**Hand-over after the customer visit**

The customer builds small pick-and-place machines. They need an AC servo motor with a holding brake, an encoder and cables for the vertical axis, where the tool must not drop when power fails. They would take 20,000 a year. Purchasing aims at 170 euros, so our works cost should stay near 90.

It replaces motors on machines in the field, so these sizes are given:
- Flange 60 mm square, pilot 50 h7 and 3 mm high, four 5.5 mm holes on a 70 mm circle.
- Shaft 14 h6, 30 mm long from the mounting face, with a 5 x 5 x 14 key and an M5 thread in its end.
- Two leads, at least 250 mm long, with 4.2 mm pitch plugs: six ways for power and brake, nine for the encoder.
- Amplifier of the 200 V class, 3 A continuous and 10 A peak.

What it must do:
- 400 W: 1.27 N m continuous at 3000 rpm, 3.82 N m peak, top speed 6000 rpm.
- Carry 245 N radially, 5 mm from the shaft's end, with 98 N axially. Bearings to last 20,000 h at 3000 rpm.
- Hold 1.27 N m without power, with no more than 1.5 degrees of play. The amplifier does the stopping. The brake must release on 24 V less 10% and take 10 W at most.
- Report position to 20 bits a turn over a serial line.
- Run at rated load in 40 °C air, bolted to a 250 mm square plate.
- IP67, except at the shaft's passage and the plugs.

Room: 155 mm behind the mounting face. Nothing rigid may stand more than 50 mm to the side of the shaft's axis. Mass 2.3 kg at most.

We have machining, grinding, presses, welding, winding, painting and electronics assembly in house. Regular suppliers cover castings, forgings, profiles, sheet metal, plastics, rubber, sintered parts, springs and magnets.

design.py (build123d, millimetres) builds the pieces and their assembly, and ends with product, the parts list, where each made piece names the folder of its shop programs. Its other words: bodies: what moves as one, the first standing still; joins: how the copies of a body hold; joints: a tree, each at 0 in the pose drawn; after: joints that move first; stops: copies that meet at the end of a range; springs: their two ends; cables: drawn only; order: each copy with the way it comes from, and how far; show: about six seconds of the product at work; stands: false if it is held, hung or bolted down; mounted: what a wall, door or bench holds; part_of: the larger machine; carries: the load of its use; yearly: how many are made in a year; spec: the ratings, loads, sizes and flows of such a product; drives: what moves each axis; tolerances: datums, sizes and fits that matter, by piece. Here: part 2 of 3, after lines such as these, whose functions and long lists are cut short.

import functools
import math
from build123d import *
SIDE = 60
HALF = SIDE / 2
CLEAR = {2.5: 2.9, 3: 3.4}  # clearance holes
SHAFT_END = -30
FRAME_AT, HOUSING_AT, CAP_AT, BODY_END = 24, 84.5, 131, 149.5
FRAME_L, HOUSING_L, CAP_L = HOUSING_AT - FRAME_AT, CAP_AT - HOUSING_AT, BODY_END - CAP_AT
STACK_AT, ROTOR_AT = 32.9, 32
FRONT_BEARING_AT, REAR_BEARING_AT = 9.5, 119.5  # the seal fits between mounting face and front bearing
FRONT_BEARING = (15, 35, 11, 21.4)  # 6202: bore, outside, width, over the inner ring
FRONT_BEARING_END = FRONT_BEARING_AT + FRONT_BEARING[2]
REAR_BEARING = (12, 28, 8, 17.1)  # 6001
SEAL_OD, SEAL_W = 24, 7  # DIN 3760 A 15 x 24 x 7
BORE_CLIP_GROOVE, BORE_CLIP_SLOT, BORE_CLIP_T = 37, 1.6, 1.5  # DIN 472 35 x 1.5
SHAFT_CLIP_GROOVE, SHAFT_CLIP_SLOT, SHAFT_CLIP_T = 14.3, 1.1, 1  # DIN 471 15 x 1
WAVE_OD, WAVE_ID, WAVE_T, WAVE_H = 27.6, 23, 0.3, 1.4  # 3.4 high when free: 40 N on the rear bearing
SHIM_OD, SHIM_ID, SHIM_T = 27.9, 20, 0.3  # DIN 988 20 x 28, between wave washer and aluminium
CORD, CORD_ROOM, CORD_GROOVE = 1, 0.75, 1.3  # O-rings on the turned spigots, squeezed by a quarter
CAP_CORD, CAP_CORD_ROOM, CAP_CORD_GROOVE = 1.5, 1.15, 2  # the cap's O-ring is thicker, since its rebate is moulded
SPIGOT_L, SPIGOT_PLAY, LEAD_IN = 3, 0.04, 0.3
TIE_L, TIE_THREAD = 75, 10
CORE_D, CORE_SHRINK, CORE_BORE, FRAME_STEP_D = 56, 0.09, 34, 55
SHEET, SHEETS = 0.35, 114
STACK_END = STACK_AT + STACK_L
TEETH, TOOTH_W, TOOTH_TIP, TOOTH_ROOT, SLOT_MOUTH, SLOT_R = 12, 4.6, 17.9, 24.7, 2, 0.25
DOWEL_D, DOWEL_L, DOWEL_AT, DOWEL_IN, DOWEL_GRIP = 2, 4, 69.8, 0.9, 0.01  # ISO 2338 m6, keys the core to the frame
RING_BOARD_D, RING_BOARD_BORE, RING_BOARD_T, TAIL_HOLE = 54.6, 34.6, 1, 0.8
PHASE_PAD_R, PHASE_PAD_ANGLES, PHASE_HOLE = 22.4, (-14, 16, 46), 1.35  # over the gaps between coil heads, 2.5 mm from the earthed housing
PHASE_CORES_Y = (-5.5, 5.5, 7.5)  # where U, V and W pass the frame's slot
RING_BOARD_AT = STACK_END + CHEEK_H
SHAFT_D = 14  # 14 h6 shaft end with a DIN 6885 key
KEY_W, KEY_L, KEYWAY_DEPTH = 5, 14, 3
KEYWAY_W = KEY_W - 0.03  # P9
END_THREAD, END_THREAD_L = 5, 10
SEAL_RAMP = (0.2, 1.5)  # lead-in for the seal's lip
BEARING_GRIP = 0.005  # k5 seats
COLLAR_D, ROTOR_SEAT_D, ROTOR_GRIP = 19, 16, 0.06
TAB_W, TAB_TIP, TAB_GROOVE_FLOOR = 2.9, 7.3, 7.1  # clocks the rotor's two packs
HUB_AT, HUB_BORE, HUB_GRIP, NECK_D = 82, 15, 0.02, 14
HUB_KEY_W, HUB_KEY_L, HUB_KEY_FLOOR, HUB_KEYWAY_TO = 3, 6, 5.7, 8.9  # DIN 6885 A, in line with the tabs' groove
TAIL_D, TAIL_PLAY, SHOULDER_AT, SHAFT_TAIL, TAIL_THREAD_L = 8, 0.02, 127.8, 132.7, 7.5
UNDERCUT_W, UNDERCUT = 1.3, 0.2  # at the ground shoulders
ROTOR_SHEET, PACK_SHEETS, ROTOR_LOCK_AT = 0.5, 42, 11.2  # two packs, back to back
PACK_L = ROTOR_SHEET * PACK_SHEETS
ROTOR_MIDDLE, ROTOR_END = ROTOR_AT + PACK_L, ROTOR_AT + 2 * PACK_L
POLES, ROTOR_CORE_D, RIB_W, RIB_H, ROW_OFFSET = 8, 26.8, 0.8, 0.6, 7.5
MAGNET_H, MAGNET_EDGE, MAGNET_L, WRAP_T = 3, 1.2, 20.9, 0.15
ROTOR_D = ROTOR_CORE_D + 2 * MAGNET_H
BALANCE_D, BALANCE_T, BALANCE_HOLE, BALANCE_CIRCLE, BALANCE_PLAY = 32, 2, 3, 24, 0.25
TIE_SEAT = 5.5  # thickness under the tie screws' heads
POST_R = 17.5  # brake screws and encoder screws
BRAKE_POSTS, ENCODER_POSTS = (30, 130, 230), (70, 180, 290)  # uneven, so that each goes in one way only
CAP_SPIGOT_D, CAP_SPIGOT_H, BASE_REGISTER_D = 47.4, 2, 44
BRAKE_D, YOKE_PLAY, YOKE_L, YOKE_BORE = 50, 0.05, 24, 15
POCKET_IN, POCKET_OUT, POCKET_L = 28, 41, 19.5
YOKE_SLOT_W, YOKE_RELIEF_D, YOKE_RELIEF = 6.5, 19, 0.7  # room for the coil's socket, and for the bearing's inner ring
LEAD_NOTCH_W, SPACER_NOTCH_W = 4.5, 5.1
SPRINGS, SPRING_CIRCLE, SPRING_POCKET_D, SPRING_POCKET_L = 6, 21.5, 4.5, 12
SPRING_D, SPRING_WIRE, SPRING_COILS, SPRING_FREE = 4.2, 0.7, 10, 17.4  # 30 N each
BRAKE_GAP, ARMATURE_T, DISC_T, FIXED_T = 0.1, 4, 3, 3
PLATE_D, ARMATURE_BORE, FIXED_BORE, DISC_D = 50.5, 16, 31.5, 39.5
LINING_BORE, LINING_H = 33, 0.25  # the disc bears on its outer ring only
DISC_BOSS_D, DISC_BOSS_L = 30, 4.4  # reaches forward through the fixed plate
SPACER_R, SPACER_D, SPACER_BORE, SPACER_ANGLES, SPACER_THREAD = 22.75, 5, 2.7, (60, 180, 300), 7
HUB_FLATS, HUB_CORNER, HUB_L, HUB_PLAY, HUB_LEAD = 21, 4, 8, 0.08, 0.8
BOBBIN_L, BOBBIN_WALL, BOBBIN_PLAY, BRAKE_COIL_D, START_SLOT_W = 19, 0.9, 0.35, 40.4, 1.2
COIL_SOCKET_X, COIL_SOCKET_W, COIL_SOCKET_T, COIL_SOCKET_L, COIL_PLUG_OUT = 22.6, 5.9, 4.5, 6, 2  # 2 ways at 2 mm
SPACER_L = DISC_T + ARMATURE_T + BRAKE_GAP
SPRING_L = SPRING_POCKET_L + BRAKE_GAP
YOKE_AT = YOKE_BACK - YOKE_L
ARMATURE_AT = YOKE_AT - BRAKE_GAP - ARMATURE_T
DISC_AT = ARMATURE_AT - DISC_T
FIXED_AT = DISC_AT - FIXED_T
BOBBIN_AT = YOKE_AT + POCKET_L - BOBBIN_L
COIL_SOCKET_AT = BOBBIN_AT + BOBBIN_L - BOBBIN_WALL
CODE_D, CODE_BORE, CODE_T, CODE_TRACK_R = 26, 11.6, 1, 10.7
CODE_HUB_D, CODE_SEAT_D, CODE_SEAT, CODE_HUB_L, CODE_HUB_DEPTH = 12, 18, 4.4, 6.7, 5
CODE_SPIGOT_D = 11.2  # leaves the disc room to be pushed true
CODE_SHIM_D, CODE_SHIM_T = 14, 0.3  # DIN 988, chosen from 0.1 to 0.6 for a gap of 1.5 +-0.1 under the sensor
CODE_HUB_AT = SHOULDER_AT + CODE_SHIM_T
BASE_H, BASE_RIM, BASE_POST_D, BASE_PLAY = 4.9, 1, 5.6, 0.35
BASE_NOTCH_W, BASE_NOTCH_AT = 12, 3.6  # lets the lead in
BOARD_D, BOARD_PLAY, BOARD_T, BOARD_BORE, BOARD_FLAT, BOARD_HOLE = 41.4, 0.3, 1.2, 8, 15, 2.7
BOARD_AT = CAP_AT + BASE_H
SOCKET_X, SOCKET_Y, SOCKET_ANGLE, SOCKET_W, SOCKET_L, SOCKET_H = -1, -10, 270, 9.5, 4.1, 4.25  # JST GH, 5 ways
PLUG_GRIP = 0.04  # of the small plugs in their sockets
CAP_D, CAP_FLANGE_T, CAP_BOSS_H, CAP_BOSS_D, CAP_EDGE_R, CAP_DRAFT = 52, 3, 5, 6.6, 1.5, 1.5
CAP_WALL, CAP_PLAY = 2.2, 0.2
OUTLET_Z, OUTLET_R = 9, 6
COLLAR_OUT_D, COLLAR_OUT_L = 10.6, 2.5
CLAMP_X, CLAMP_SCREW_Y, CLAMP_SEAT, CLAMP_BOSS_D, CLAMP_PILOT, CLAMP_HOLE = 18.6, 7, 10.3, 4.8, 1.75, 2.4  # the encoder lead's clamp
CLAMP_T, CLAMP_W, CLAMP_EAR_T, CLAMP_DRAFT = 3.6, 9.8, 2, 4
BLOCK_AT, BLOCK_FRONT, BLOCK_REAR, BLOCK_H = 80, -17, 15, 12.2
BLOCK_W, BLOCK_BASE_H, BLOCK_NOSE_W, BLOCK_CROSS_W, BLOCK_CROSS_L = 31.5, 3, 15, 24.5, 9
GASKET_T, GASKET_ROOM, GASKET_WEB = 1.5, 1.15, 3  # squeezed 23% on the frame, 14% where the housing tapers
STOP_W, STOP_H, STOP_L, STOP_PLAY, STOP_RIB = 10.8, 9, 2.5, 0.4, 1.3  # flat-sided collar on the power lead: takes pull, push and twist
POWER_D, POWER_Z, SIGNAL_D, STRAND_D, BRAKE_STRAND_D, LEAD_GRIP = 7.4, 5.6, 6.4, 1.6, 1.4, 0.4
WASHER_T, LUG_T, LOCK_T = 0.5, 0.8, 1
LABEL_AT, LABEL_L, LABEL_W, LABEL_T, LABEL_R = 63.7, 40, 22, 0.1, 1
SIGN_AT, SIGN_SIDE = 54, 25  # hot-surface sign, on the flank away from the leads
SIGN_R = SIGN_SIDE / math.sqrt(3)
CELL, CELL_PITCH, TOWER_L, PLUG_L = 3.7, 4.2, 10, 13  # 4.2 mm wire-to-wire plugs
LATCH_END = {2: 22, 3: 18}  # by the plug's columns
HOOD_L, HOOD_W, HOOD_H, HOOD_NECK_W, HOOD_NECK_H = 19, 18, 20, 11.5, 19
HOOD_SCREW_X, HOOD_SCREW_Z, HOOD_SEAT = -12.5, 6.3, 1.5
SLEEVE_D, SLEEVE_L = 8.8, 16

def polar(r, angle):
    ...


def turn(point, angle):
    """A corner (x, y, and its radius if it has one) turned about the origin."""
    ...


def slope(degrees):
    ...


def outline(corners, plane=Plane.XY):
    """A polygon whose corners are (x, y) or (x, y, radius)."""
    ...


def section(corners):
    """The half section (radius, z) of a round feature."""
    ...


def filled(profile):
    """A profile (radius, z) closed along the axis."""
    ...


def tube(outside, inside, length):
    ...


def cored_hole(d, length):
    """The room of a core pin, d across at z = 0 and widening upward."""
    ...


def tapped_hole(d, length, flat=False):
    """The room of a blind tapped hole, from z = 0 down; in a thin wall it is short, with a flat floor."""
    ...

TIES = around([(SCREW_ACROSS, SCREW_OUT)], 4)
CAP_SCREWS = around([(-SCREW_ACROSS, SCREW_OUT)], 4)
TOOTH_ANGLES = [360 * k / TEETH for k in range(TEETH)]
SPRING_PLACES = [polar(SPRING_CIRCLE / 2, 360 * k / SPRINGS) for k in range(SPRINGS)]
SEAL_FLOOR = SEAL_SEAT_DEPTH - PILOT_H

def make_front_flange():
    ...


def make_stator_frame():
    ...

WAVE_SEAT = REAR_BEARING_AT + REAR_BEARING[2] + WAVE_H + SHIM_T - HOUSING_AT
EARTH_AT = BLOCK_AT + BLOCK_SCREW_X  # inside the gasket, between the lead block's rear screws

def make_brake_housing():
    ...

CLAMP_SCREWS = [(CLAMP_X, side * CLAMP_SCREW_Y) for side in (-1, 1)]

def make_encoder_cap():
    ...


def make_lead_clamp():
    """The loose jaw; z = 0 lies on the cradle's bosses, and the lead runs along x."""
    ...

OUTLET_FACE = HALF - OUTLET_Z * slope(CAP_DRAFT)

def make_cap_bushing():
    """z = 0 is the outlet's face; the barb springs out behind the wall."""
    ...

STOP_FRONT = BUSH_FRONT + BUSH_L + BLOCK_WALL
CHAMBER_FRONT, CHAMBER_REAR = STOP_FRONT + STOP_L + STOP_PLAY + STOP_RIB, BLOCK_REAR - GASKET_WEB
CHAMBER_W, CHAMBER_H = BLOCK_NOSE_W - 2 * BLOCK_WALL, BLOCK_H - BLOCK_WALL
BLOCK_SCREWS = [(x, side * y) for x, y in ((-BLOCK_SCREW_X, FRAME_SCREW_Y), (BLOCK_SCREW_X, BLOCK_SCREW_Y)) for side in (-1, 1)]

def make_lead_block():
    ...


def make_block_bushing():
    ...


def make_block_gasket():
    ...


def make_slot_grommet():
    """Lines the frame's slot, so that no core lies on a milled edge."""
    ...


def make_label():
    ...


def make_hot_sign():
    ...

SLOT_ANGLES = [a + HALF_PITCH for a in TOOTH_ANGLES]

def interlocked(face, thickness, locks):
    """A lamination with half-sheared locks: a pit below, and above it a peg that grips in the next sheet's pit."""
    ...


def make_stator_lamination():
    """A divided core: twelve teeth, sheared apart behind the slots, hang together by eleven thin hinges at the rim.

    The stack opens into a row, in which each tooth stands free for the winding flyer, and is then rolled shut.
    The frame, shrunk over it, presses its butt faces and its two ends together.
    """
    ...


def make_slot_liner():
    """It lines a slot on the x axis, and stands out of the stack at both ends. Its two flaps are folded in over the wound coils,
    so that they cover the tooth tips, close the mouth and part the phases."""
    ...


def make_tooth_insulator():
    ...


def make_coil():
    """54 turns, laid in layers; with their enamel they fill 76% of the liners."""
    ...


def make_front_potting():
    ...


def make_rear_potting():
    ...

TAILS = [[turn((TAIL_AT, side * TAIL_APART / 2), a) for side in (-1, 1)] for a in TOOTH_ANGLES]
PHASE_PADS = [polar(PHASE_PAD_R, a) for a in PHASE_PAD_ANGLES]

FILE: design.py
def make_connection_board():
    with BuildPart() as board:
        add(tube(RING_BOARD_D, RING_BOARD_BORE, RING_BOARD_T))
        with Locations(*[p for pair in TAILS for p in pair]):
            Hole(TAIL_HOLE / 2)
        with Locations(*PHASE_PADS):
            Hole(PHASE_HOLE / 2)
    return board.part


# ================================================================ rotor
COLLAR_END = ROTOR_AT - BALANCE_T
HUB_END = HUB_AT + HUB_L + 0.5
HUB_KEY_AT = HUB_AT + (HUB_L + 0.5) / 2
# (diameter, from, to) of each step of the shaft
SHAFT_STEPS = [(SHAFT_D, SHAFT_END, SEAL_RAMP[0]), (FRONT_BEARING[0] + BEARING_GRIP, SEAL_RAMP[1], FRONT_BEARING_END),
               (COLLAR_D, FRONT_BEARING_END, COLLAR_END), (ROTOR_SEAT_D + ROTOR_GRIP, COLLAR_END, HUB_AT),
               (HUB_BORE + HUB_GRIP, HUB_AT, HUB_END), (NECK_D, HUB_END, REAR_BEARING_AT),
               (REAR_BEARING[0] + BEARING_GRIP, REAR_BEARING_AT, SHOULDER_AT), (TAIL_D - TAIL_PLAY, SHOULDER_AT, SHAFT_TAIL)]
# (floor diameter, from, width) of the circlip's groove and the undercuts
SHAFT_GROOVES = [(SHAFT_CLIP_GROOVE, FRONT_BEARING_AT - SHAFT_CLIP_SLOT, SHAFT_CLIP_SLOT),
                (FRONT_BEARING[0] - 2 * UNDERCUT, FRONT_BEARING_END - UNDERCUT_W, UNDERCUT_W),
                 *[(round(d) - 2 * UNDERCUT, start, UNDERCUT_W) for d, start, _ in (SHAFT_STEPS[k] for k in (3, 4, 6, 7))]]
# (floor, first centre, last centre) of the groove for the rotor's tabs and the pocket for the brake hub's key
SHAFT_SLOTS = [(TAB_GROOVE_FLOOR, ROTOR_AT, HUB_END + 1), (HUB_KEY_FLOOR, HUB_KEY_AT - (HUB_KEY_L - HUB_KEY_W) / 2, HUB_KEY_AT + (HUB_KEY_L - HUB_KEY_W) / 2)]


def shaft_profile(steps=SHAFT_STEPS):
    """(radius, station) from the output end to the tail, with a lead-in on each step."""
    points = []
    for k, (d, start, end) in enumerate(steps):
        points += [(d / 2 - LEAD_IN, start), (d / 2, start + LEAD_IN)] if k in (0, 2) else [(d / 2, start)]
        points += [(d / 2, end - LEAD_IN), (d / 2 - LEAD_IN, end)] if k >= 2 else [(d / 2, end)]
    return points


def make_shaft():
    with BuildPart() as shaft:
        revolve(filled(shaft_profile()), Axis.Z)
        for d, start, width in SHAFT_GROOVES:
            with Locations((0, 0, start)):
                add(tube(COLLAR_D, d, width), mode=Mode.SUBTRACT)
        with BuildSketch(Plane.YZ.offset(SHAFT_D / 2 - KEYWAY_DEPTH)):
            with Locations((0, SHAFT_END)):
                SlotCenterToCenter(2 * KEY_L, KEYWAY_W, rotation=90)
        extrude(amount=KEYWAY_DEPTH, mode=Mode.SUBTRACT)
        for floor, first, last in SHAFT_SLOTS:
            with BuildSketch(Plane.YZ.offset(floor)):
                with Locations((0, (first + last) / 2)):
                    SlotCenterToCenter(last - first, HUB_KEY_W, rotation=90)
            extrude(amount=COLLAR_D / 2, mode=Mode.SUBTRACT)
        with Locations(Location((0, 0, SHAFT_END), (180, 0, 0))):
            add(tapped_hole(END_THREAD, END_THREAD_L), mode=Mode.SUBTRACT)
        with Locations((0, 0, SHAFT_TAIL)):
            add(tapped_hole(3, TAIL_THREAD_L), mode=Mode.SUBTRACT)
    return shaft.part


POLE_ANGLES = [ROW_OFFSET / 2 + 360 * k / POLES for k in range(POLES)]
ROTOR_LOCKS = [polar(ROTOR_LOCK_AT, a) for a in POLE_ANGLES[1::2]]


def make_rotor_lamination():
    """The poles stand half the rows' offset from the tab, so that a pack which is turned over gives the other row."""
    with BuildSketch() as face:
        Circle(ROTOR_CORE_D / 2)
        with PolarLocations(ROTOR_CORE_D / 2, POLES, POLE_ANGLES[0] + 180 / POLES):
            RectangleRounded(2 * RIB_H, RIB_W, 0.2)  # ribs that space the magnets
        Circle(ROTOR_SEAT_D / 2, mode=Mode.SUBTRACT)
        with Locations((TAB_TIP, 0)):
            RectangleRounded(TAB_W, TAB_W, 0.25, align=(Align.MIN, Align.CENTER))
    return interlocked(face.sketch, ROTOR_SHEET, ROTOR_LOCKS)


def make_magnet():
    """A crowned segment on the x axis."""
    seat = ROTOR_CORE_D / 2
    side = [turn((r, -RIB_W / 2 - 0.1), 180 / POLES) for r in (math.sqrt(seat**2 - (RIB_W / 2 + 0.1) ** 2), seat + MAGNET_EDGE)]
    other = [(x, -y) for x, y in side]
    with BuildPart() as magnet:
        with BuildSketch():
            with BuildLine():
                ThreePointArc(side[0], (seat, 0), other[0])
                ThreePointArc(side[1], (seat + MAGNET_H, 0), other[1])
                Line(*side)
                Line(*other)
            make_face()
        extrude(amount=MAGNET_L)
    return magnet.part


def make_magnet_wrap():
    return tube(ROTOR_D + 2 * WRAP_T, ROTOR_D, 2 * PACK_L)


BALANCE_HOLES = [polar(BALANCE_CIRCLE / 2, 360 * k / POLES) for k in range(POLES)]


def make_balance_ring():
    with BuildPart() as ring:
        add(tube(BALANCE_D, ROTOR_SEAT_D + BALANCE_PLAY, BALANCE_T))
        with Locations(*BALANCE_HOLES):
            Hole(BALANCE_HOLE / 2)  # for balancing putty; every other one sits over a lock of the end sheet
    return ring.part


# ================================================================ brake
def yoke_section(rim):
    """The yoke seen along the shaft; a slot parts its outer pole, so that a finger reaches the coil's socket."""
    with BuildSketch() as face:
        Circle(rim / 2)
        Rectangle(rim, YOKE_SLOT_W, align=(Align.MIN, Align.CENTER), mode=Mode.SUBTRACT)
        Circle(POCKET_OUT / 2)
        Circle(YOKE_BORE / 2, mode=Mode.SUBTRACT)
    return face.sketch


def yoke_blank(stock=0):
    """As sintered, with stock on the pole faces and the rim; z = 0 is the pole faces."""
    with BuildPart() as blank:
        with BuildSketch(Plane.XY.offset(-stock)):
            add(yoke_section(BRAKE_D - YOKE_PLAY + 2 * stock))
        extrude(amount=YOKE_L + stock)
        with Locations((0, 0, -stock)):
            add(tube(POCKET_OUT, POCKET_IN, POCKET_L + stock), mode=Mode.SUBTRACT)
        revolve(filled([(YOKE_RELIEF_D / 2, YOKE_L - YOKE_RELIEF), (YOKE_RELIEF_D / 2 + YOKE_RELIEF, YOKE_L)]), Axis.Z, mode=Mode.SUBTRACT)
    return blank.part


def make_brake_yoke():
    with BuildPart() as yoke:
        add(yoke_blank())
        with BuildSketch():
            with Locations(*SPRING_PLACES):
                Circle(SPRING_POCKET_D / 2)
        extrude(amount=SPRING_POCKET_L, mode=Mode.SUBTRACT)
        with Locations(*[Location(polar(SPACER_R, a), (180, 0, 0)) for a in SPACER_ANGLES]):
            add(tapped_hole(2.5, SPACER_THREAD), mode=Mode.SUBTRACT)
        with Locations(*[polar(POST_R, a) for a in BRAKE_POSTS]):
            Hole(3 / 2)
    return yoke.part


BOBBIN_BORE = POCKET_IN + BOBBIN_PLAY
BOBBIN_BARREL = BOBBIN_BORE + 2 * BOBBIN_WALL + 0.3
BOBBIN_RIM = (POCKET_OUT - BOBBIN_PLAY) / 2
LUG_END = COIL_SOCKET_X + 2


def bobbin_profile():
    """The outside of the spool; its cheeks thin toward their rims."""
    root = BOBBIN_WALL + 0.2
    return [(BOBBIN_RIM, 0), (BOBBIN_RIM, BOBBIN_WALL), (BOBBIN_BARREL / 2, root, 0.4), (BOBBIN_BARREL / 2, BOBBIN_L - root, 0.4),
            (BOBBIN_RIM, BOBBIN_L - BOBBIN_WALL), (BOBBIN_RIM, BOBBIN_L)]


BOBBIN_CORE = [(BOBBIN_BORE / 2 + 0.15, 0), (BOBBIN_BORE / 2, BOBBIN_L)]


def start_slot():
    """In the rear cheek: the wire's inner end lies in it, clear of the layers, on its way to the socket."""
    with BuildPart() as slot:
        with BuildSketch(Plane.XY.offset(BOBBIN_L)):
            SlotCenterPoint(((BOBBIN_BARREL / 2 + BOBBIN_RIM + 2) / 2, 0), (BOBBIN_RIM + 1, 0), START_SLOT_W)
        extrude(amount=-2 * BOBBIN_WALL)
    return slot.part


def make_brake_bobbin():
    with BuildPart() as bobbin:
        revolve(filled(bobbin_profile()), Axis.Z)
        with Locations((LUG_END, 0, BOBBIN_L)):  # the lug that carries the socket
            Box(LUG_END - BOBBIN_RIM + 1, COIL_SOCKET_W, BOBBIN_WALL, align=(Align.MAX, Align.CENTER, Align.MAX))
        revolve(filled(BOBBIN_CORE), Axis.Z, mode=Mode.SUBTRACT)
        add(start_slot(), mode=Mode.SUBTRACT)
    return bobbin.part


def make_brake_coil():
    with BuildPart() as coil:
        add(tube(BRAKE_COIL_D, BOBBIN_BARREL, BOBBIN_L))
        revolve(filled(bobbin_profile()), Axis.Z, mode=Mode.SUBTRACT)
    return coil.part


def make_brake_potting():
    """Resin that closes the pocket over the bobbin and fixes coil, ends and socket; z = 0 is the bobbin's front."""
    skin = POCKET_L - BOBBIN_L - 0.2
    with BuildPart() as resin:
        revolve(section([(POCKET_IN / 2, -skin), (POCKET_OUT / 2, -skin), (POCKET_OUT / 2, BOBBIN_L - BOBBIN_WALL), (BOBBIN_RIM, BOBBIN_L - BOBBIN_WALL),
                         (BOBBIN_RIM, 0), (POCKET_IN / 2, 0)]), Axis.Z)
        with Locations((COIL_SOCKET_X, 0, BOBBIN_L)):
            Box(COIL_SOCKET_T, COIL_SOCKET_W, BOBBIN_WALL + COIL_SOCKET_L + COIL_PLUG_OUT, align=(Align.CENTER, Align.CENTER, Align.MAX), mode=Mode.SUBTRACT)
    return resin.part


def make_brake_spring():
    return tube(SPRING_D, SPRING_D - 2 * SPRING_WIRE, SPRING_L)


LEAD_NOTCHES = [(a - 60, LEAD_NOTCH_W) for a in SPACER_ANGLES]
SPACER_NOTCHES = [(a, SPACER_NOTCH_W) for a in SPACER_ANGLES]


def brake_plate(bore, thickness, notches):
    with BuildPart() as plate:
        with BuildSketch():
            Circle(PLATE_D / 2)
            Circle(bore / 2, mode=Mode.SUBTRACT)
            for angle, width in notches:
                SlotCenterPoint(polar(SPACER_R + width, angle), polar(SPACER_R, angle), width, mode=Mode.SUBTRACT)
        extrude(amount=thickness)
    return plate.part


def make_armature():
    return brake_plate(ARMATURE_BORE, ARMATURE_T, SPACER_NOTCHES + LEAD_NOTCHES)


def make_fixed_plate():
    with BuildPart() as plate:
        add(brake_plate(FIXED_BORE, FIXED_T, LEAD_NOTCHES))
        with Locations(*[polar(SPACER_R, a) for a in SPACER_ANGLES]):
            Hole(SPACER_BORE / 2)
    return plate.part


def make_brake_spacer():
    return tube(SPACER_D, SPACER_BORE, SPACER_L)


DISC_FLATS = HUB_FLATS + HUB_PLAY


def square(flats, z):
    """The section of the brake's square drive at this size; the corners keep their centres."""
    with BuildSketch(Plane.XY.offset(z)) as face:
        RectangleRounded(flats, flats, HUB_CORNER + (flats - HUB_FLATS) / 2)
    return face.sketch


def disc_blank(stock=0):
    """As pressed, with stock on both friction faces and in the hole, which is flared where the hub enters."""
    web, rim = LINING_BORE / 2 - LINING_H, DISC_D / 2
    with BuildPart() as disc:
        revolve(filled([(DISC_BOSS_D / 2 - DISC_BOSS_L * slope(2), -DISC_BOSS_L), (DISC_BOSS_D / 2, LINING_H, 0.5), (web, LINING_H), (LINING_BORE / 2 + stock, -stock),
                        (rim, -stock), (rim, DISC_T + stock), (LINING_BORE / 2 + stock, DISC_T + stock), (web, DISC_T - LINING_H)]), Axis.Z)
        loft([square(DISC_FLATS + 2 * HUB_LEAD, -DISC_BOSS_L), square(DISC_FLATS - stock, HUB_LEAD + stock / 2 - DISC_BOSS_L), square(DISC_FLATS - 2 * stock, DISC_T)],
             ruled=True, mode=Mode.SUBTRACT)
    return disc.part


def make_friction_disc():
    return disc_blank()


def hub_outside():
    """A corner lies on the x axis; the end that the disc meets has a lead-in, with a land for the punch."""
    land = 0.15
    with BuildPart() as hub:
        extrude(square(HUB_FLATS, 0), amount=HUB_L - HUB_LEAD)
        loft([square(HUB_FLATS - 2 * land, HUB_L - HUB_LEAD), square(HUB_FLATS - 2 * (land + HUB_LEAD), HUB_L)], ruled=True)
    return hub.part.rotate(Axis.Z, 45)


def hub_bore(d):
    """The room of the bore and its keyway."""
    with BuildPart() as bore:
        with BuildSketch():
            Circle(d / 2)
            Rectangle(HUB_KEYWAY_TO, HUB_KEY_W, align=(Align.MIN, Align.CENTER))
        extrude(amount=HUB_L)
    return bore.part


def hub_blank(bore):
    with BuildPart() as hub:
        add(hub_outside())
        add(hub_bore(bore), mode=Mode.SUBTRACT)
        revolve(filled([(HUB_BORE / 2 + 0.5, 0), (HUB_BORE / 2 + 0.15, LEAD_IN)]), Axis.Z, mode=Mode.SUBTRACT)
    return hub.part


def make_brake_hub():
    return hub_blank(HUB_BORE)


# ================================================================ encoder
CODE_HUB_OUTSIDE = [(CODE_HUB_D / 2, 0), (CODE_HUB_D / 2, CODE_SEAT - 1.2), (CODE_SEAT_D / 2, CODE_SEAT - 1.2), (CODE_SEAT_D / 2, CODE_SEAT),
                    (CODE_SPIGOT_D / 2, CODE_SEAT), (CODE_SPIGOT_D / 2, CODE_HUB_L - LEAD_IN), (CODE_SPIGOT_D / 2 - LEAD_IN, CODE_HUB_L)]
CODE_HUB_BORE = [(TAIL_D / 2 + LEAD_IN, 0), (TAIL_D / 2, LEAD_IN), (TAIL_D / 2, CODE_HUB_DEPTH)]


def make_encoder_hub():
    with BuildPart() as hub:
        revolve(filled(CODE_HUB_OUTSIDE), Axis.Z)
        revolve(filled(CODE_HUB_BORE), Axis.Z, mode=Mode.SUBTRACT)
        Hole(CLEAR[3] / 2)
    return hub.part


def make_code_disc():
    return tube(CODE_D, CODE_BORE, CODE_T)


def make_encoder_base():
    outside, top, lean = (BASE_REGISTER_D - BASE_PLAY) / 2, BASE_H + BASE_RIM, slope(0.7)
    rim = (BOARD_D + BOARD_PLAY) / 2
    with BuildPart() as base:
        revolve(section([(rim - top * lean, 0), (outside, 0), (outside - top * lean, top), (rim, top)]), Axis.Z)
        with Locations((rim, 0, BASE_NOTCH_AT)):
            Box(BASE_NOTCH_W, BASE_NOTCH_W, top, align=(Align.CENTER, Align.CENTER, Align.MIN), mode=Mode.SUBTRACT)
        with BuildSketch():
            for angle in ENCODER_POSTS:
                with Locations(Location(polar(POST_R, angle), angle)):
                    Circle(BASE_POST_D / 2)
                    Rectangle(rim + 0.3 - POST_R, BASE_POST_D, align=(Align.MIN, Align.CENTER))
        extrude(amount=BASE_H, taper=0.7)
        with Locations(*[polar(POST_R, a) for a in ENCODER_POSTS]):
            add(cored_hole(BOARD_HOLE, BASE_H), mode=Mode.SUBTRACT)
    return base.part


def make_encoder_board():
    with BuildPart() as board:
        add(tube(BOARD_D, BOARD_BORE, BOARD_T))
        split(bisect_by=Plane.YZ.offset(BOARD_FLAT), keep=Keep.BOTTOM)
        with Locations(*[polar(POST_R, a) for a in ENCODER_POSTS]):
            Hole(BOARD_HOLE / 2)
    return board.part


# ================================================================ standard parts
def make_bearing_inner(size):
    bore, _, width, land = size
    return tube(land, bore, width)


def make_bearing_outer(size):
    _, outside, width, land = size
    with BuildPart() as ring:
        add(tube(outside, land + 0.2, width))
        chamfer(ring.edges().filter_by(GeomType.CIRCLE).sort_by(SortBy.RADIUS)[-2:], 0.3)
    return ring.part


def make_oil_seal():
    """z = 0 is its closed back; the open side faces the machine's oil."""
    r, h, w = FRONT_BEARING[0] / 2, (SEAL_OD - FRONT_BEARING[0]) / 2, SEAL_W
    case = [(0.93, 0), (1, 0.1), (1, 0.9), (0.93, 1), (0.8, 1), (0.76, 0.95), (0.76, 0.28)]
    lip = [(0.3, 0.28), (0.25, 0.42), (0.3, 0.56), (0.3, 0.76), (0.36, 0.8), (0.36, 0.88), (0.3, 0.95), (0.23, 0.95), (0, 0.72), (0.205, 0.28), (0.22, 0)]
    with BuildPart() as seal:
        with BuildSketch(Plane.XZ):
            Polygon(*[(r + a * h, b * w) for a, b in case], *[(r + a * w, b * w) for a, b in lip], align=None)
            with Locations((r + 0.34 * w, 0.66 * w)):
                Circle(0.07 * w)  # garter spring
        revolve(axis=Axis.Z)
    return seal.part


def make_bore_circlip():
    outer, lug, width, hole, gap = BORE_CLIP_GROOVE / 2, 5.4, 3.4, 2.5, 6.8
    reach, across = outer - lug + hole, gap / 2 + hole
    lean = math.asin(across / reach)
    with BuildPart() as ring:
        with BuildSketch() as flat:
            Circle(outer + width)
            with Locations((0, -0.2 * width)):
                Circle(outer - 0.8 * width, mode=Mode.SUBTRACT)
            with Locations(Rot(0, 0, math.degrees(lean))):
                with Locations((-gap / 4, -outer)):
                    Rectangle(2 * hole + gap / 2, 2 * lug)
            mirror(about=Plane.YZ)
            Circle(outer, mode=Mode.INTERSECT)
            Rectangle(gap, 2 * outer, align=(Align.CENTER, Align.MAX), mode=Mode.SUBTRACT)
            fillet(flat.vertices(), 0.2 * width)
            with Locations(*[(side * across, -reach * math.cos(lean)) for side in (-1, 1)]):
                Circle(hole / 2, mode=Mode.SUBTRACT)
        extrude(amount=BORE_CLIP_T)
    return ring.part


def make_shaft_circlip():
    inner, lug, width, hole, lug_w, gap = SHAFT_CLIP_GROOVE / 2, 3.6, 2.2, 1.7, 3.4, 3.3
    across = (gap + lug_w) / 2
    with BuildPart() as ring:
        with BuildSketch() as flat:
            with Locations((0, 0.2 * width)):
                Circle(inner + 0.8 * width)
            with Locations((-across, -0.6 * inner), (across, -0.6 * inner)):
                Rectangle(lug_w, inner + lug, align=(Align.CENTER, Align.MAX))
            Circle(inner + lug, mode=Mode.INTERSECT)
            Circle(inner, mode=Mode.SUBTRACT)
            Rectangle(gap, inner + 2 * lug, align=(Align.CENTER, Align.MAX), mode=Mode.SUBTRACT)
            fillet(flat.vertices(), 0.15 * width)
            down = math.sqrt((inner + lug - hole) ** 2 - across**2)
            with Locations((-across, -down), (across, -down)):
                Circle(hole / 2, mode=Mode.SUBTRACT)
        extrude(amount=SHAFT_CLIP_T)
    return ring.part


def make_wave_washer():
    wave = (WAVE_H - WAVE_T) / 2
    rims = [Edge.make_spline([(*polar(d / 2, a), wave + polar(wave, 3 * a)[0]) for a in range(0, 360, 10)], periodic=True) for d in (WAVE_ID, WAVE_OD)]
    with BuildPart() as washer:
        extrude(Face.make_surface_from_curves(*rims), amount=WAVE_T, dir=(0, 0, 1))
    return washer.part


def make_o_ring(bore, cord=CORD):
    with BuildPart() as ring:
        Torus((bore + cord) / 2, cord / 2)
    return ring.part


def make_key():
    with BuildPart() as key:
        Box(KEY_W, KEY_W, KEY_L, align=(Align.MIN, Align.CENTER, Align.MIN))
        chamfer(key.edges(), 0.3)
    return key.part


def make_hub_key():
    with BuildPart() as key:
        with BuildSketch(Plane.YZ):
            SlotOverall(HUB_KEY_L, HUB_KEY_W, rotation=90)
        extrude(amount=HUB_KEY_W)
    return key.part


def make_dowel():
    with BuildPart() as dowel:
        Cylinder((DOWEL_D + DOWEL_GRIP) / 2, DOWEL_L, align=(Align.CENTER, Align.CENTER, Align.MIN))
        chamfer(dowel.edges().filter_by(GeomType.CIRCLE), 0.2)
    return dowel.part


def make_pan_screw(d, length, pointed=False):
    """ISO 7045, or pointed to cut its own thread, with its cross recess."""
    head_d, head_h = {2: (4, 1.6), 2.2: (4.2, 1.8), 2.5: (5, 2.1), 3: (5.6, 2.4)}[d]
    tip, tip_l = (0.09 * d, 0.8 * d) if pointed else (0.38 * d, 0.12 * d)
    with BuildPart() as screw:
        revolve(filled([(tip, -length), (d / 2, tip_l - length), (d / 2, 0), (head_d / 2, 0), (head_d / 2, head_h, 0.55 * head_h)]), Axis.Z)
        for plane in (Plane.XZ, Plane.YZ):
            extrude(outline([(-d / 2, head_h), (-0.15 * d, 0.6), (0.15 * d, 0.6), (d / 2, head_h)], plane), amount=0.1 * d, both=True, mode=Mode.SUBTRACT)
    return screw.part


def make_cap_screw(length):
    """ISO 4762 M3."""
    with BuildPart() as screw:
        revolve(filled([(1.15, -length), (1.5, 0.36 - length), (1.5, 0), (2.75, 0), (2.75, 2.7), (2.5, 3)]), Axis.Z)
        with BuildSketch(Plane.XY.offset(3)):
            RegularPolygon(1.25, 6, major_radius=False)
        extrude(amount=-1.6, mode=Mode.SUBTRACT)
    return screw.part


def make_lock_washer(outside, inside, thickness):
    with BuildPart() as washer:
        add(tube(outside, inside, thickness))
        with Locations(Location((outside / 2, 0, thickness / 2), (30, 0, 0))):
            Box(outside / 2, 0.2, 4 * thickness, mode=Mode.SUBTRACT)
    return washer.part


LUG_BEND = Location((-4.4, 0, 0), (0, 45, 0))
LUG_NECK, LUG_BARREL_L, LUG_BARREL_Z = 1.5, 4, 1.7


def make_earth_terminal():
    """A bare crimp ring; its barrel points to -x, bent up over the slot's grommet."""
    with BuildPart() as terminal:
        with BuildSketch():
            Circle(2.75)
            Rectangle(-LUG_BEND.position.X, 2.4, align=(Align.MAX, Align.CENTER))
            Circle(1.6, mode=Mode.SUBTRACT)
        extrude(amount=LUG_T)
        with Locations(LUG_BEND):
            Box(LUG_NECK + 1, 2.4, LUG_T, align=(Align.MAX, Align.CENTER, Align.MIN))
            with Locations(Location((-LUG_NECK, 0, LUG_BARREL_Z), (0, -90, 0))):
                add(tube(2.8, STRAND_D + 0.1, LUG_BARREL_L))
    return terminal.part


def make_lead_stop():
    with BuildPart() as stop:
        with BuildSketch():
            RectangleRounded(STOP_H, STOP_W, 1)
            Circle(POWER_D / 2, mode=Mode.SUBTRACT)
        extrude(amount=STOP_L)
    return stop.part


def make_board_socket():
    """z = 0 is the board; the mouth faces +x."""
    with BuildPart() as socket:
        Box(SOCKET_L, SOCKET_W, SOCKET_H, align=(Align.CENTER, Align.CENTER, Align.MIN))
        with Locations((SOCKET_L / 2, 0, SOCKET_H / 2)):
            Box(6, SOCKET_W - 2 - PLUG_GRIP, SOCKET_H - 1.4 - PLUG_GRIP, mode=Mode.SUBTRACT)
    return socket.part


def make_board_plug():
    with BuildPart() as plug:
        with Locations((SOCKET_L / 2, 0, SOCKET_H / 2)):
            Box(6, SOCKET_W - 2, SOCKET_H - 1.4)
            Box(3, SOCKET_W - 2, SOCKET_H - 0.6, align=(Align.MIN, Align.CENTER, Align.CENTER))
    return plug.part


def coil_plug_nose(grip):
    """The keyed end of the coil's plug: one corner is cut off."""
    x, y = COIL_SOCKET_T / 2 - 0.6 - grip / 2, COIL_SOCKET_W / 2 - 0.6 - grip / 2
    return outline([(-x, -y), (x, -y), (x, y - 1), (x - 1, y), (-x, y)], Plane.XY.offset(-COIL_SOCKET_L))


def make_coil_socket():
    """z = 0 is the bobbin's lug; the mouth faces -z."""
    with BuildPart() as socket:
        Box(COIL_SOCKET_T, COIL_SOCKET_W, COIL_SOCKET_L, align=(Align.CENTER, Align.CENTER, Align.MAX))
        extrude(coil_plug_nose(PLUG_GRIP), amount=COIL_SOCKET_L - 1.5, mode=Mode.SUBTRACT)
    return socket.part


def make_coil_plug():
    with BuildPart() as plug:
        extrude(coil_plug_nose(0), amount=COIL_SOCKET_L - 1.7)
        with Locations((0, 0, -COIL_SOCKET_L)):
            Box(COIL_SOCKET_T - 0.6, COIL_SOCKET_W, COIL_PLUG_OUT, align=(Align.CENTER, Align.CENTER, Align.MAX))
    return plug.part


def make_plug(columns):
    """Three rows of keyed contact towers along +x; the wires enter at x = 0, and the latch lies on the +y side."""
    width, height = columns * CELL_PITCH + 1.4, 3 * CELL_PITCH + 1.4
    with BuildPart() as plug:
        Box(PLUG_L, width, height, align=(Align.MIN, Align.CENTER, Align.CENTER))
        chamfer(plug.edges().filter_by(Axis.X), 0.4)
        with BuildSketch(Plane.YZ.offset(PLUG_L)) as towers:
            with GridLocations(CELL_PITCH, CELL_PITCH, columns, 3):
                Rectangle(CELL, CELL)
            chamfer(towers.vertices().group_by(Axis.X)[0], 0.8)
            with GridLocations(CELL_PITCH, CELL_PITCH, columns, 3):
                Circle(1.25, mode=Mode.SUBTRACT)
        extrude(amount=TOWER_L)
        with BuildSketch(Plane.YZ):
            with GridLocations(CELL_PITCH, CELL_PITCH, columns, 3):
                Rectangle(3.2, 3.2)
        extrude(amount=3, mode=Mode.SUBTRACT)
        end = LATCH_END[columns]
        hook = [(end - 3, 1.8), (end - 3, 0.9), (end - 2, 0.9), (end, 2), (end, 3)]
        latch = [(PLUG_L - 2, 1.8), (PLUG_L - 2, 0), (PLUG_L, 0), (PLUG_L, 1.8), *hook, (8, 3), (7.5, 3.8), (6.5, 3.8), (6.5, 1.8)]
        extrude(outline([(x, y + width / 2) for x, y in latch]), amount=2, both=True)
        with Locations((0, width / 2, -4.5), (0, width / 2, 4.5)):  # ribs that guard the latch
            Box(PLUG_L, 2, 1, align=(Align.MIN, Align.MIN, Align.CENTER))
    return plug.part


HOOD_LAP = 2


def hood_seats(side):
    return [Location((HOOD_SCREW_X, side * HOOD_NECK_W / 2, z), (-90 * side, 0, 0)) for z in (-HOOD_SCREW_Z, HOOD_SCREW_Z)]

def make_plug_hood():
    """The screwed cable clamp behind the encoder plug; x = 0 is the plug's back."""
    with BuildPart() as hood:
        for x, width, height in ((HOOD_LAP, HOOD_W, HOOD_H), (-4, HOOD_W, HOOD_H), (-9, HOOD_NECK_W, HOOD_NECK_H), (HOOD_LAP - HOOD_L, HOOD_NECK_W, HOOD_NECK_H)):
            with BuildSketch(Plane.YZ.offset(x)):
                RectangleRounded(width, height, 1.2)
        loft(ruled=True)
        with Locations((HOOD_LAP, HOOD_W / 2, 0)):  # guard over the latch's heel
            Box(6, 2, 12, align=(Align.MAX, Align.MIN, Align.CENTER))
        add(make_plug(3), mode=Mode.SUBTRACT)
        Box(HOOD_LAP, 3 * CELL_PITCH, 3 * CELL_PITCH, align=(Align.MIN, Align.CENTER, Align.CENTER), mode=Mode.SUBTRACT)
        with BuildSketch(Plane.YZ):
            Circle(SIGNAL_D / 2)
        extrude(amount=-HOOD_L, mode=Mode.SUBTRACT)
        for side in (-1, 1):  # seats of the two clamp screws
            with Locations(*hood_seats(side)):
                CounterBoreHole(1, 2.2, HOOD_SEAT, HOOD_NECK_W / 2 + 1)
        with Locations((-HOOD_L / 2, 0, HOOD_H / 2), (-HOOD_L / 2, 0, -HOOD_H / 2)):  # seam between its halves
            Box(2 * HOOD_L, 0.3, 2, mode=Mode.SUBTRACT)
    return hood.part


def make_lead_sleeve():
    with BuildPart() as sleeve:
        revolve(section([(POWER_D / 2, 0), (SLEEVE_D / 2 - 0.3, 0), (SLEEVE_D / 2, 1), (SLEEVE_D / 2, SLEEVE_L - 6), (SLEEVE_D / 2 - 0.4, SLEEVE_L - 4),
                         (SLEEVE_D / 2 - 0.4, SLEEVE_L), (POWER_D / 2, SLEEVE_L)]), Axis.Z)
    return sleeve.part


# ================================================================ places
def at(station, x=0, y=0, angle=0):
    return Plane((station, x, HALF + y), x_dir=(0, 1, 0), z_dir=(1, 0, 0)).location * Rot(0, 0, angle)


def on_side(station, height=0, y=0):
    """A place on the flat that carries the leads, with z pointing out of it."""
    return Plane((station, HALF + height, HALF + y), x_dir=(1, 0, 0), z_dir=(0, 1, 0)).location


def point(station, x=0, y=0):
    return [station, x, HALF + y]


def spot(place, x=0, y=0, z=0):
    return list((place * Pos(x, y, z)).position)


FLIP = Rot(180, 0, 0)
SOCKET = at(BOARD_AT + BOARD_T, SOCKET_X, SOCKET_Y, SOCKET_ANGLE)
STOP_AT = BLOCK_AT + STOP_FRONT + STOP_PLAY / 2
POWER_PLUG = Location((-16, 13, 1.5 * CELL_PITCH + 0.7), (0, 0, 65))
SIGNAL_PLUG = Location((-109.5, 8.5, 14.5), (0, 0, -89)) * Rot(0, -15, 0)
SLEEVE = Location((-48.5, -15, SLEEVE_D / 2), (0, 0, 15)) * Rot(0, 90, 0)

if __name__ == "__main__":
    stator_sheet, rotor_sheet, insulator, coil, liner = make_stator_lamination(), make_rotor_lamination(), make_tooth_insulator(), make_coil(), make_slot_liner()
    magnet, balance_ring, spring, spacer = make_magnet(), make_balance_ring(), make_brake_spring(), make_brake_spacer()
    tie_screw, cover_screw, yoke_screw = make_pan_screw(3, TIE_L), make_pan_screw(3, 12), make_cap_screw(16)
    plate_screw, board_screw, block_screw = make_pan_screw(2.5, 16), make_pan_screw(2.5, 12), make_pan_screw(2.5, 6)
    block_washer, clamp_screw, hood_screw = tube(5, 2.7, WASHER_T), make_pan_screw(2.2, 6.5, pointed=True), make_pan_screw(2, 8)
    assembly = Compound(children=[
        at(0) * make_front_flange(),  # Front flange-1
        at(FRAME_AT) * make_stator_frame(),  # Stator frame-1
        at(HOUSING_AT) * make_brake_housing(),  # Brake housing-1
        at(CAP_AT) * make_encoder_cap(),  # Encoder cap-1
        *[at(HOUSING_AT + TIE_SEAT, x, y) * tie_screw for x, y in TIES],  # Tie screw
        *[at(CAP_AT + CAP_BOSS_H, x, y) * cover_screw for x, y in CAP_SCREWS],  # Cap screw, thread lock
        at(FRAME_AT + CORD_GROOVE / 2) * make_o_ring(FRAME_STEP_D - CORD_ROOM - CORD),  # Front O-ring-1
        at(HOUSING_AT - CORD_GROOVE / 2) * make_o_ring(CORE_D - CORD_ROOM - CORD),  # Rear O-ring-1
        at(CAP_AT + CAP_CORD_ROOM / 2) * make_o_ring(48, CAP_CORD),  # Cap O-ring-1
        Pos(LABEL_AT, 0, SIDE) * make_label(),  # Label-1
        Plane((SIGN_AT, -HALF, HALF - SIGN_R / 4), x_dir=(1, 0, 0), z_dir=(0, -1, 0)).location * make_hot_sign(),  # Hot-surface sign-1
        at(SEAL_FLOOR) * FLIP * make_oil_seal(),  # Oil seal-1
        at(FRONT_BEARING_AT) * make_bearing_outer(FRONT_BEARING),  # Front bearing outer-1
        at(FRONT_BEARING_AT) * make_bearing_inner(FRONT_BEARING),  # Front bearing inner-1
        at(FRONT_BEARING_END) * make_bore_circlip(),  # Bore circlip-1
        at(FRONT_BEARING_AT - SHAFT_CLIP_T) * make_shaft_circlip(),  # Shaft circlip-1
        at(REAR_BEARING_AT) * make_bearing_outer(REAR_BEARING),  # Rear bearing outer-1
        at(REAR_BEARING_AT) * make_bearing_inner(REAR_BEARING),  # Rear bearing inner-1
        at(REAR_BEARING_AT + REAR_BEARING[2]) * make_wave_washer(),  # Wave washer-1
        at(HOUSING_AT + WAVE_SEAT - SHIM_T) * tube(SHIM_OD, SHIM_ID, SHIM_T),  # Bearing shim-1
        *[at(STACK_AT + k * SHEET) * stator_sheet for k in range(SHEETS)],  # Stator lamination
        on_side(DOWEL_AT, CORE_D / 2 - DOWEL_IN - HALF) * make_dowel(),  # Core dowel-1
        *[at(STACK_AT, angle=a) * liner for a in SLOT_ANGLES],  # Slot liner
        *[at(STACK_AT, angle=a) * FLIP * insulator for a in TOOTH_ANGLES],  # Tooth insulator
        *[at(STACK_END, angle=a) * insulator for a in TOOTH_ANGLES],  # Tooth insulator
        *[at(STACK_AT, angle=a) * coil for a in TOOTH_ANGLES],  # Stator coil
        at(RING_BOARD_AT) * make_connection_board(),  # Connection board-1
        at(STACK_AT) * make_front_potting(),  # Front potting-1
        at(STACK_AT) * make_rear_potting(),  # Rear potting-1
        at(0) * make_shaft(),  # Shaft-1
        at(SHAFT_END, SHAFT_D / 2 - KEYWAY_DEPTH) * make_key(),  # Key-1
        *[at(ROTOR_MIDDLE - k * ROTOR_SHEET) * FLIP * rotor_sheet for k in range(PACK_SHEETS)],  # Rotor lamination
        *[at(ROTOR_MIDDLE + k * ROTOR_SHEET) * rotor_sheet for k in range(PACK_SHEETS)],  # Rotor lamination
        *[at(z, angle=a - offset) * magnet for z, offset in ((ROTOR_AT, ROW_OFFSET), (ROTOR_END - MAGNET_L, 0)) for a in POLE_ANGLES],  # Rotor magnet
        at(ROTOR_AT) * make_magnet_wrap(),  # Magnet wrap-1
        *[at(z, angle=side * POLE_ANGLES[0]) * balance_ring for z, side in ((COLLAR_END, -1), (ROTOR_END, 1))],  # Balance ring
        at(HUB_KEY_AT, HUB_KEY_FLOOR) * make_hub_key(),  # Hub key-1
        at(HUB_AT) * make_brake_hub(),  # Brake hub-1
        at(YOKE_AT) * make_brake_yoke(),  # Brake yoke-1
        at(BOBBIN_AT) * make_brake_bobbin(),  # Brake bobbin-1
        at(BOBBIN_AT) * make_brake_coil(),  # Brake coil-1
        at(BOBBIN_AT) * make_brake_potting(),  # Brake potting-1
        at(COIL_SOCKET_AT, COIL_SOCKET_X) * make_coil_socket(),  # Brake socket-1
        at(COIL_SOCKET_AT, COIL_SOCKET_X) * make_coil_plug(),  # Brake plug-1
        *[at(YOKE_AT - BRAKE_GAP, x, y) * spring for x, y in SPRING_PLACES],  # Brake spring
        at(ARMATURE_AT) * make_armature(),  # Brake armature-1
        at(DISC_AT, angle=45) * make_friction_disc(),  # Friction disc-1
        at(FIXED_AT) * make_fixed_plate(),  # Fixed plate-1
        *[at(DISC_AT, *polar(SPACER_R, a)) * spacer for a in SPACER_ANGLES],  # Brake spacer
        *[at(FIXED_AT, *polar(SPACER_R, a)) * FLIP * plate_screw for a in SPACER_ANGLES],  # Plate screw, thread lock
        *[at(CAP_AT, *polar(POST_R, a)) * yoke_screw for a in BRAKE_POSTS],  # Yoke screw, thread lock
        at(SHOULDER_AT) * tube(CODE_SHIM_D, TAIL_D, CODE_SHIM_T),  # Encoder shim-1
        at(CODE_HUB_AT) * make_encoder_hub(),  # Encoder hub-1
        at(CODE_HUB_AT + CODE_SEAT) * make_code_disc(),  # Encoder disc-1
        at(CODE_HUB_AT + CODE_HUB_L) * make_cap_screw(8),  # Hub screw, thread lock-1
        at(CAP_AT) * make_encoder_base(),  # Encoder base-1
        at(BOARD_AT) * make_encoder_board(),  # Encoder board-1
        *[at(BOARD_AT + BOARD_T, *polar(POST_R, a)) * board_screw for a in ENCODER_POSTS],  # Board screw, thread lock
        SOCKET * make_board_socket(),  # Board socket-1
        SOCKET * make_board_plug(),  # Board plug-1
        on_side(CAP_AT + OUTLET_Z, OUTLET_FACE - HALF) * make_cap_bushing(),  # Cap bushing-1
        at(CAP_AT + CLAMP_SEAT, CLAMP_X) * FLIP * make_lead_clamp(),  # Lead clamp-1
        *[at(CAP_AT + CLAMP_SEAT - CLAMP_EAR_T, x, y) * FLIP * clamp_screw for x, y in CLAMP_SCREWS],  # Clamp screw
        at(STOP_AT, HALF + POWER_Z) * make_lead_stop(),  # Power lead stop-1
        on_side(BLOCK_AT) * make_slot_grommet(),  # Slot grommet-1
        on_side(BLOCK_AT) * make_lead_block(),  # Lead block-1
        on_side(BLOCK_AT) * make_block_bushing(),  # Block bushing-1
        on_side(BLOCK_AT, (GASKET_ROOM - GASKET_T) / 2) * make_block_gasket(),  # Block gasket-1
        *[on_side(BLOCK_AT + x, BLOCK_BASE_H, y) * block_washer for x, y in BLOCK_SCREWS],  # Block washer
        *[on_side(BLOCK_AT + x, BLOCK_BASE_H + WASHER_T, y) * block_screw for x, y in BLOCK_SCREWS],  # Block screw, thread lock
        on_side(EARTH_AT) * make_earth_terminal(),  # Earth terminal-1
        on_side(EARTH_AT, LUG_T) * make_lock_washer(5.6, 3.1, LOCK_T),  # Earth washer-1
        on_side(EARTH_AT, LUG_T + LOCK_T) * make_pan_screw(3, 6),  # Earth screw-1
        SLEEVE * make_lead_sleeve(),  # Lead sleeve-1
        POWER_PLUG * make_plug(2),  # Power plug-1
        SIGNAL_PLUG * make_plug(3),  # Encoder plug-1
        SIGNAL_PLUG * make_plug_hood(),  # Encoder plug hood-1
        *[SIGNAL_PLUG * mouth * Pos(0, 0, -HOOD_SEAT) * hood_screw for mouth in hood_seats(1)],  # Hood screw
    ])


# ================================================================ product
def copies(name, count, first=1):
    return [f"{name}-{k}" for k in range(first, first + count)]


def made(folder, material, finish, **more):
    return {"folder": folder, "material": material, "finish": finish, **more}


def bought(name, material, finish, grams, **more):
    return {"bought": name, "material": material, "finish": finish, "grams": grams, **more}


def wire(d, finish, points):
    """A cable through these points of the frame; one that brings no direction takes that of its neighbours."""
    places = [Vector(p[0] if len(p) == 2 else p) for p in points]
    through = []
    for k, (given, place) in enumerate(zip(points, places)):
        way = Vector(given[1]) if len(given) == 2 else (places[k + 1] - place).normalized() + (place - places[k - 1]).normalized()
        through.append(["frame", [round(v, 2) for v in place], [round(v, 3) for v in way.normalized()]])
    return {"d": d, "finish": finish, "through": through}


def put(names, way=None, travel=None, **more):
    return {"put": [names] if isinstance(names, str) else names, **({"from": way, "travel": travel} if way else {}), **more}


def fit(place, size, **more):
    return {"at": place, "size": size, **more}


def placed(place, within):
    return {"at": place, "place": within}


def seat(step):
    """The middle of a step of the shaft, opposite its keyways."""
    d, start, end = SHAFT_STEPS[step]
    return [-d / 2, 0, (start + end) / 2]


def radial(angle):
    return [0, *polar(1, angle)]


FRONT, REAR, LEADS, INWARD, UP, DOWN = [-1, 0, 0], [1, 0, 0], [0, 1, 0], [0, -1, 0], [0, 0, 1], [0, 0, -1]
STATOR_STACK = copies("Stator lamination", SHEETS)
FRONT_PACK, REAR_PACK = copies("Rotor lamination", PACK_SHEETS), copies("Rotor lamination", PACK_SHEETS, PACK_SHEETS + 1)
COILS, MAGNETS, INSULATORS = copies("Stator coil", TEETH), copies("Rotor magnet", 2 * POLES), copies("Tooth insulator", 2 * TEETH)
MAGNET_ANGLES = [a - offset for offset in (ROW_OFFSET, 0) for a in POLE_ANGLES]

CORES_AT = RING_BOARD_AT + RING_BOARD_T + STRAND_D / 2 + 0.05  # where the cores pass the frame's slot

JACKET_END = point(BLOCK_AT + CHAMBER_FRONT + 0.2, HALF + POWER_Z)
SLEEVE_WAY = [*polar(1, 15), 0]
POWER_LEAD = [(JACKET_END, FRONT), (point(BLOCK_AT + BLOCK_FRONT, HALF + POWER_Z), FRONT), (49.5, 39.3, 29), (26.5, 51.5, 25), (-19.5, 66, 17), (-45, 69, 12),
              (-70, 64.5, 8), (-89, 52.5, 5), (-100, 37, 3.8), (-104, 20, 3.8), (-98, -1, 3.8), (-83, -14, 3.8), (-66, -17.3, 4),
              (spot(SLEEVE), SLEEVE_WAY), (spot(SLEEVE, z=SLEEVE_L), SLEEVE_WAY)]
SIGNAL_END = point(CAP_AT + OUTLET_Z, BOARD_FLAT + 0.5)
HOOD_WAY, HOOD_SIDE = (list(Vector(spot(SIGNAL_PLUG, *way)) - SIGNAL_PLUG.position) for way in ((1, 0), (0, 1)))
SIGNAL_LEAD = [(SIGNAL_END, LEADS), (point(CAP_AT + OUTLET_Z, HALF + COLLAR_OUT_L), LEADS), (133.5, 45, 29.5), (118, 55.7, 27), (96, 67, 24), (73, 77, 20),
               (49.5, 84.5, 16), (25, 95, 11), (-10, 103, 7), (-47, 103, 5), (-72, 92, 5), (-91, 73.5, 5), (-104, 51, 6),
               (spot(SIGNAL_PLUG, HOOD_LAP - HOOD_L), HOOD_WAY), (spot(SIGNAL_PLUG), HOOD_WAY)]


def plug_core(finish, column, row, bow):
    """A core from the jacket's end to its contact in the power plug; bow: how wide it swings."""
    contact = column * CELL_PITCH / 2, row * CELL_PITCH
    way = [*polar(1, 65), 0]
    return wire(STRAND_D, finish, [(spot(SLEEVE, -1.6 * row, 1.5 - 3 * bow, SLEEVE_L), SLEEVE_WAY), (-24 + 7 * bow, -2.5 - 1.5 * bow, 5.5 + 2.8 * row),
                                   (spot(POWER_PLUG, -1, *contact), way), (spot(POWER_PLUG, 3, *contact), way)])


def phase_core(finish, phase, y, height):
    """A core from the jacket's end under the block, through the frame and over the board, to its pad."""
    rim, pad = (point(CORES_AT, *p) for p in ((RING_BOARD_D / 2, PHASE_CORES_Y[phase]), PHASE_PADS[phase]))
    return wire(STRAND_D, finish, [(point(JACKET_END[0], HALF + POWER_Z + height, y), REAR), (point(CORES_AT, HALF, PHASE_CORES_Y[phase]), INWARD),
                                   (rim, INWARD), (pad, list(Vector(pad) - Vector(rim)))])


def earth_core():
    """It bows aside, so that it is the last core to come taut."""
    barrel = on_side(EARTH_AT) * LUG_BEND
    mouth, floor = (Vector(spot(barrel, -LUG_NECK - depth, 0, LUG_BARREL_Z)) for depth in (LUG_BARREL_L, 1))
    way = list(floor - mouth)
    return wire(STRAND_D, "green plastic", [(point(JACKET_END[0], HALF + POWER_Z + 1.8, -0.6), REAR), point(BLOCK_AT - 1.6, HALF + CHAMBER_H - 1.6, -3),
                                            (list(mouth), way), (list(floor), way)])


def brake_core(lane, y, height):
    """A core from the jacket's end, midway between the joints of U and V, past the fixed plate and the armature, to its plug in the yoke's slot."""
    side, bend = lane * (BRAKE_STRAND_D / 2 + 0.05), 3 * BRAKE_STRAND_D
    return wire(BRAKE_STRAND_D, "blue plastic", [(point(JACKET_END[0], HALF + POWER_Z + height, y), REAR), (point(CORES_AT, HALF, side), INWARD),
                                                 (point(CORES_AT, SPACER_R + bend, side), INWARD),
                                                 (point(CORES_AT + bend, SPACER_R, side), REAR), (point(YOKE_AT, SPACER_R, side), REAR),
                                                 (point(COIL_SOCKET_AT - COIL_SOCKET_L - COIL_PLUG_OUT, COIL_SOCKET_X, lane), REAR)])


def coil_end(radius, station, y):
    """An end of the brake's winding, which is soldered to a pin of its socket."""
    return wire(0.25, "copper", [(point(station, radius, y), LEADS), (point(station, COIL_SOCKET_X - COIL_SOCKET_T / 2 + 0.5, y), LEADS)])


def signal_core(finish, k):
    """A core in its service loop, three quarters round the cap from the jacket's end to the board plug: the cap can be held 40 mm off."""
    loop = CAP_AT + CAP_L - CAP_WALL - 3
    turns = [(loop, 10 + 0.7 * k, 35 + 4 * k), (loop, 11 + 0.9 * k, 100), (loop, 14 + 0.9 * k, 170), (loop, 18 + 0.9 * k, 225), (loop - 2.5, 20 + 0.9 * k, 255)]
    return wire(0.8, finish, [(point(SIGNAL_END[0], SIGNAL_END[1], 0.9 * k), INWARD), *[point(z, *polar(r, a)) for z, r, a in turns],
                              (spot(SOCKET, SOCKET_L / 2 + 3, 1.25 * k, SOCKET_H / 2), UP)])


product = {
    "name": "AC servo motor 400 W with holding brake and encoder",
    "yearly": 20000,
    "pieces": {
        "Front flange": made("front_flange", "aluminium A380", "aluminium"),
        "Stator frame": made("stator_frame", "aluminium 6063-T6", "black paint"),
        "Brake housing": made("brake_housing", "aluminium A380", "aluminium"),
        "Encoder cap": made("encoder_cap", "PBT-GF30", "black plastic"),
        "Cap bushing": made("cap_bushing", "rubber NBR", "black rubber"),
        "Lead clamp": made("lead_clamp", "PBT-GF30", "black plastic"),
        "Lead block": made("lead_block", "PBT-GF30 V0", "black plastic"),
        "Block bushing": made("block_bushing", "rubber NBR", "black rubber"),
        "Block gasket": made("block_gasket", "rubber NBR", "black rubber"),
        "Slot grommet": made("slot_grommet", "rubber NBR", "black rubber"),
        "Label": made("label", "PET", "white plastic"),
        "Stator lamination": made("stator_lamination", "electrical steel M270-35A", "steel"),
        "Tooth insulator": made("tooth_insulator", "PBT-GF30 V0", "#e8e2d0 plastic"),
        "Connection board": made("connection_board", "FR4", "green plastic"),
        "Shaft": made("shaft", "steel C45", "bright steel"),
        "Rotor lamination": made("rotor_lamination", "electrical steel M400-50A", "steel"),
        "Balance ring": made("balance_ring", "brass C260", "brass"),
        "Brake yoke": made("brake_yoke", "sintered steel", "steel"),  # soft magnetic iron, MPIF FF-0000
        "Brake bobbin": made("brake_bobbin", "PBT-GF30 V0", "#e8e2d0 plastic"),
        "Brake spring": made("brake_spring", "spring steel", "steel"),
        "Brake armature": made("brake_armature", "steel DC01", "zinc steel"),
        "Fixed plate": made("fixed_plate", "steel DC01", "zinc steel"),
        "Brake spacer": made("brake_spacer", "free-cutting steel 11SMnPb30", "steel"),
        "Friction disc": made("friction_disc", "bakelite", "#6b4a2b plastic"),
        "Brake hub": made("brake_hub", "sintered steel", "steel"),  # MPIF FC-0208
        "Encoder hub": made("encoder_hub", "aluminium 6061-T6", "aluminium"),
        "Encoder base": made("encoder_base", "PBT-GF30", "black plastic"),
        "Encoder board": made("encoder_board", "FR4", "green plastic"),
        "Stator coil": bought("enamelled copper winding wire 0.53 mm, 54 turns, 0.45 ohm", "copper", "copper", 11.5),
        "Slot liner": bought("aramid slot insulation paper 0.18 mm", "card", "#e9d9a8 plastic", 0.3),
        "Front potting": bought("epoxy potting resin, class F, 7 g shot", "resin", "clear", 7),
        "Rear potting": bought("epoxy potting resin, class F, 7 g shot", "resin", "clear", 7),  # one pour under vacuum, which also fills the slots
        "Rotor magnet": bought("neodymium arc magnet N45SH, 10.2 x 3 x 20.9", "steel", "nickel", 3.9),
        "Magnet wrap": bought("glass-fibre banding tape with epoxy, 0.15 mm", "resin", "clear", 1.2),
        "Brake coil": bought("enamelled copper winding wire 0.22 mm, 1340 turns, 68 ohm, for a 1.27 N m brake, 24 V 8.5 W", "copper", "copper", 51),
        "Brake potting": bought("epoxy potting resin, class F, 1 g shot", "resin", "clear", 1),
        "Encoder disc": bought("reflective glass code disc 26 x 11.6 x 1, 20 bit encoder", "glass", "chrome", 1.1),
        # both bearings are ordered as 2RZ C3: non-contact seals, polyurea grease for life to 150 C, and the wider clearance for their k5 seats
        "Front bearing outer": {"bought": "BEARING 6202"},
        "Front bearing inner": {"bought": "BEARING 6202"},
        "Rear bearing outer": {"bought": "BEARING 6001"},
        "Rear bearing inner": {"bought": "BEARING 6001"},
        "Oil seal": bought("rotary shaft seal 15 x 24 x 7, type A, fkm", "rubber", "black rubber", 4.5),
        "Bore circlip": bought("bore circlip DIN 472 35 x 1.5, groove 37 x 1.6", "spring steel", "blackened spring steel", 3.3),
        "Shaft circlip": bought("shaft circlip DIN 471 15 x 1, groove 14.3 x 1.1", "spring steel", "blackened spring steel", 0.7),
        "Wave washer": bought("wave spring washer for bearing 6001, 27.6 x 23 x 0.3, 40 N", "spring steel", "bright steel", 0.4, flexible=True),
        "Bearing shim": bought("shim ring DIN 988 20 x 28 x 0.3", "steel", "bright steel", 0.7),
        "Key": bought("square-ended parallel key DIN6885 B 5 x 5 x 14, steel C45", "steel C45", "bright steel", 2.7),
        "Hub key": bought("round-ended parallel key DIN6885 A 3 x 3 x 6, steel C45", "steel C45", "bright steel", 0.4),
        "Core dowel": {"bought": "ISO2338 2x4"},
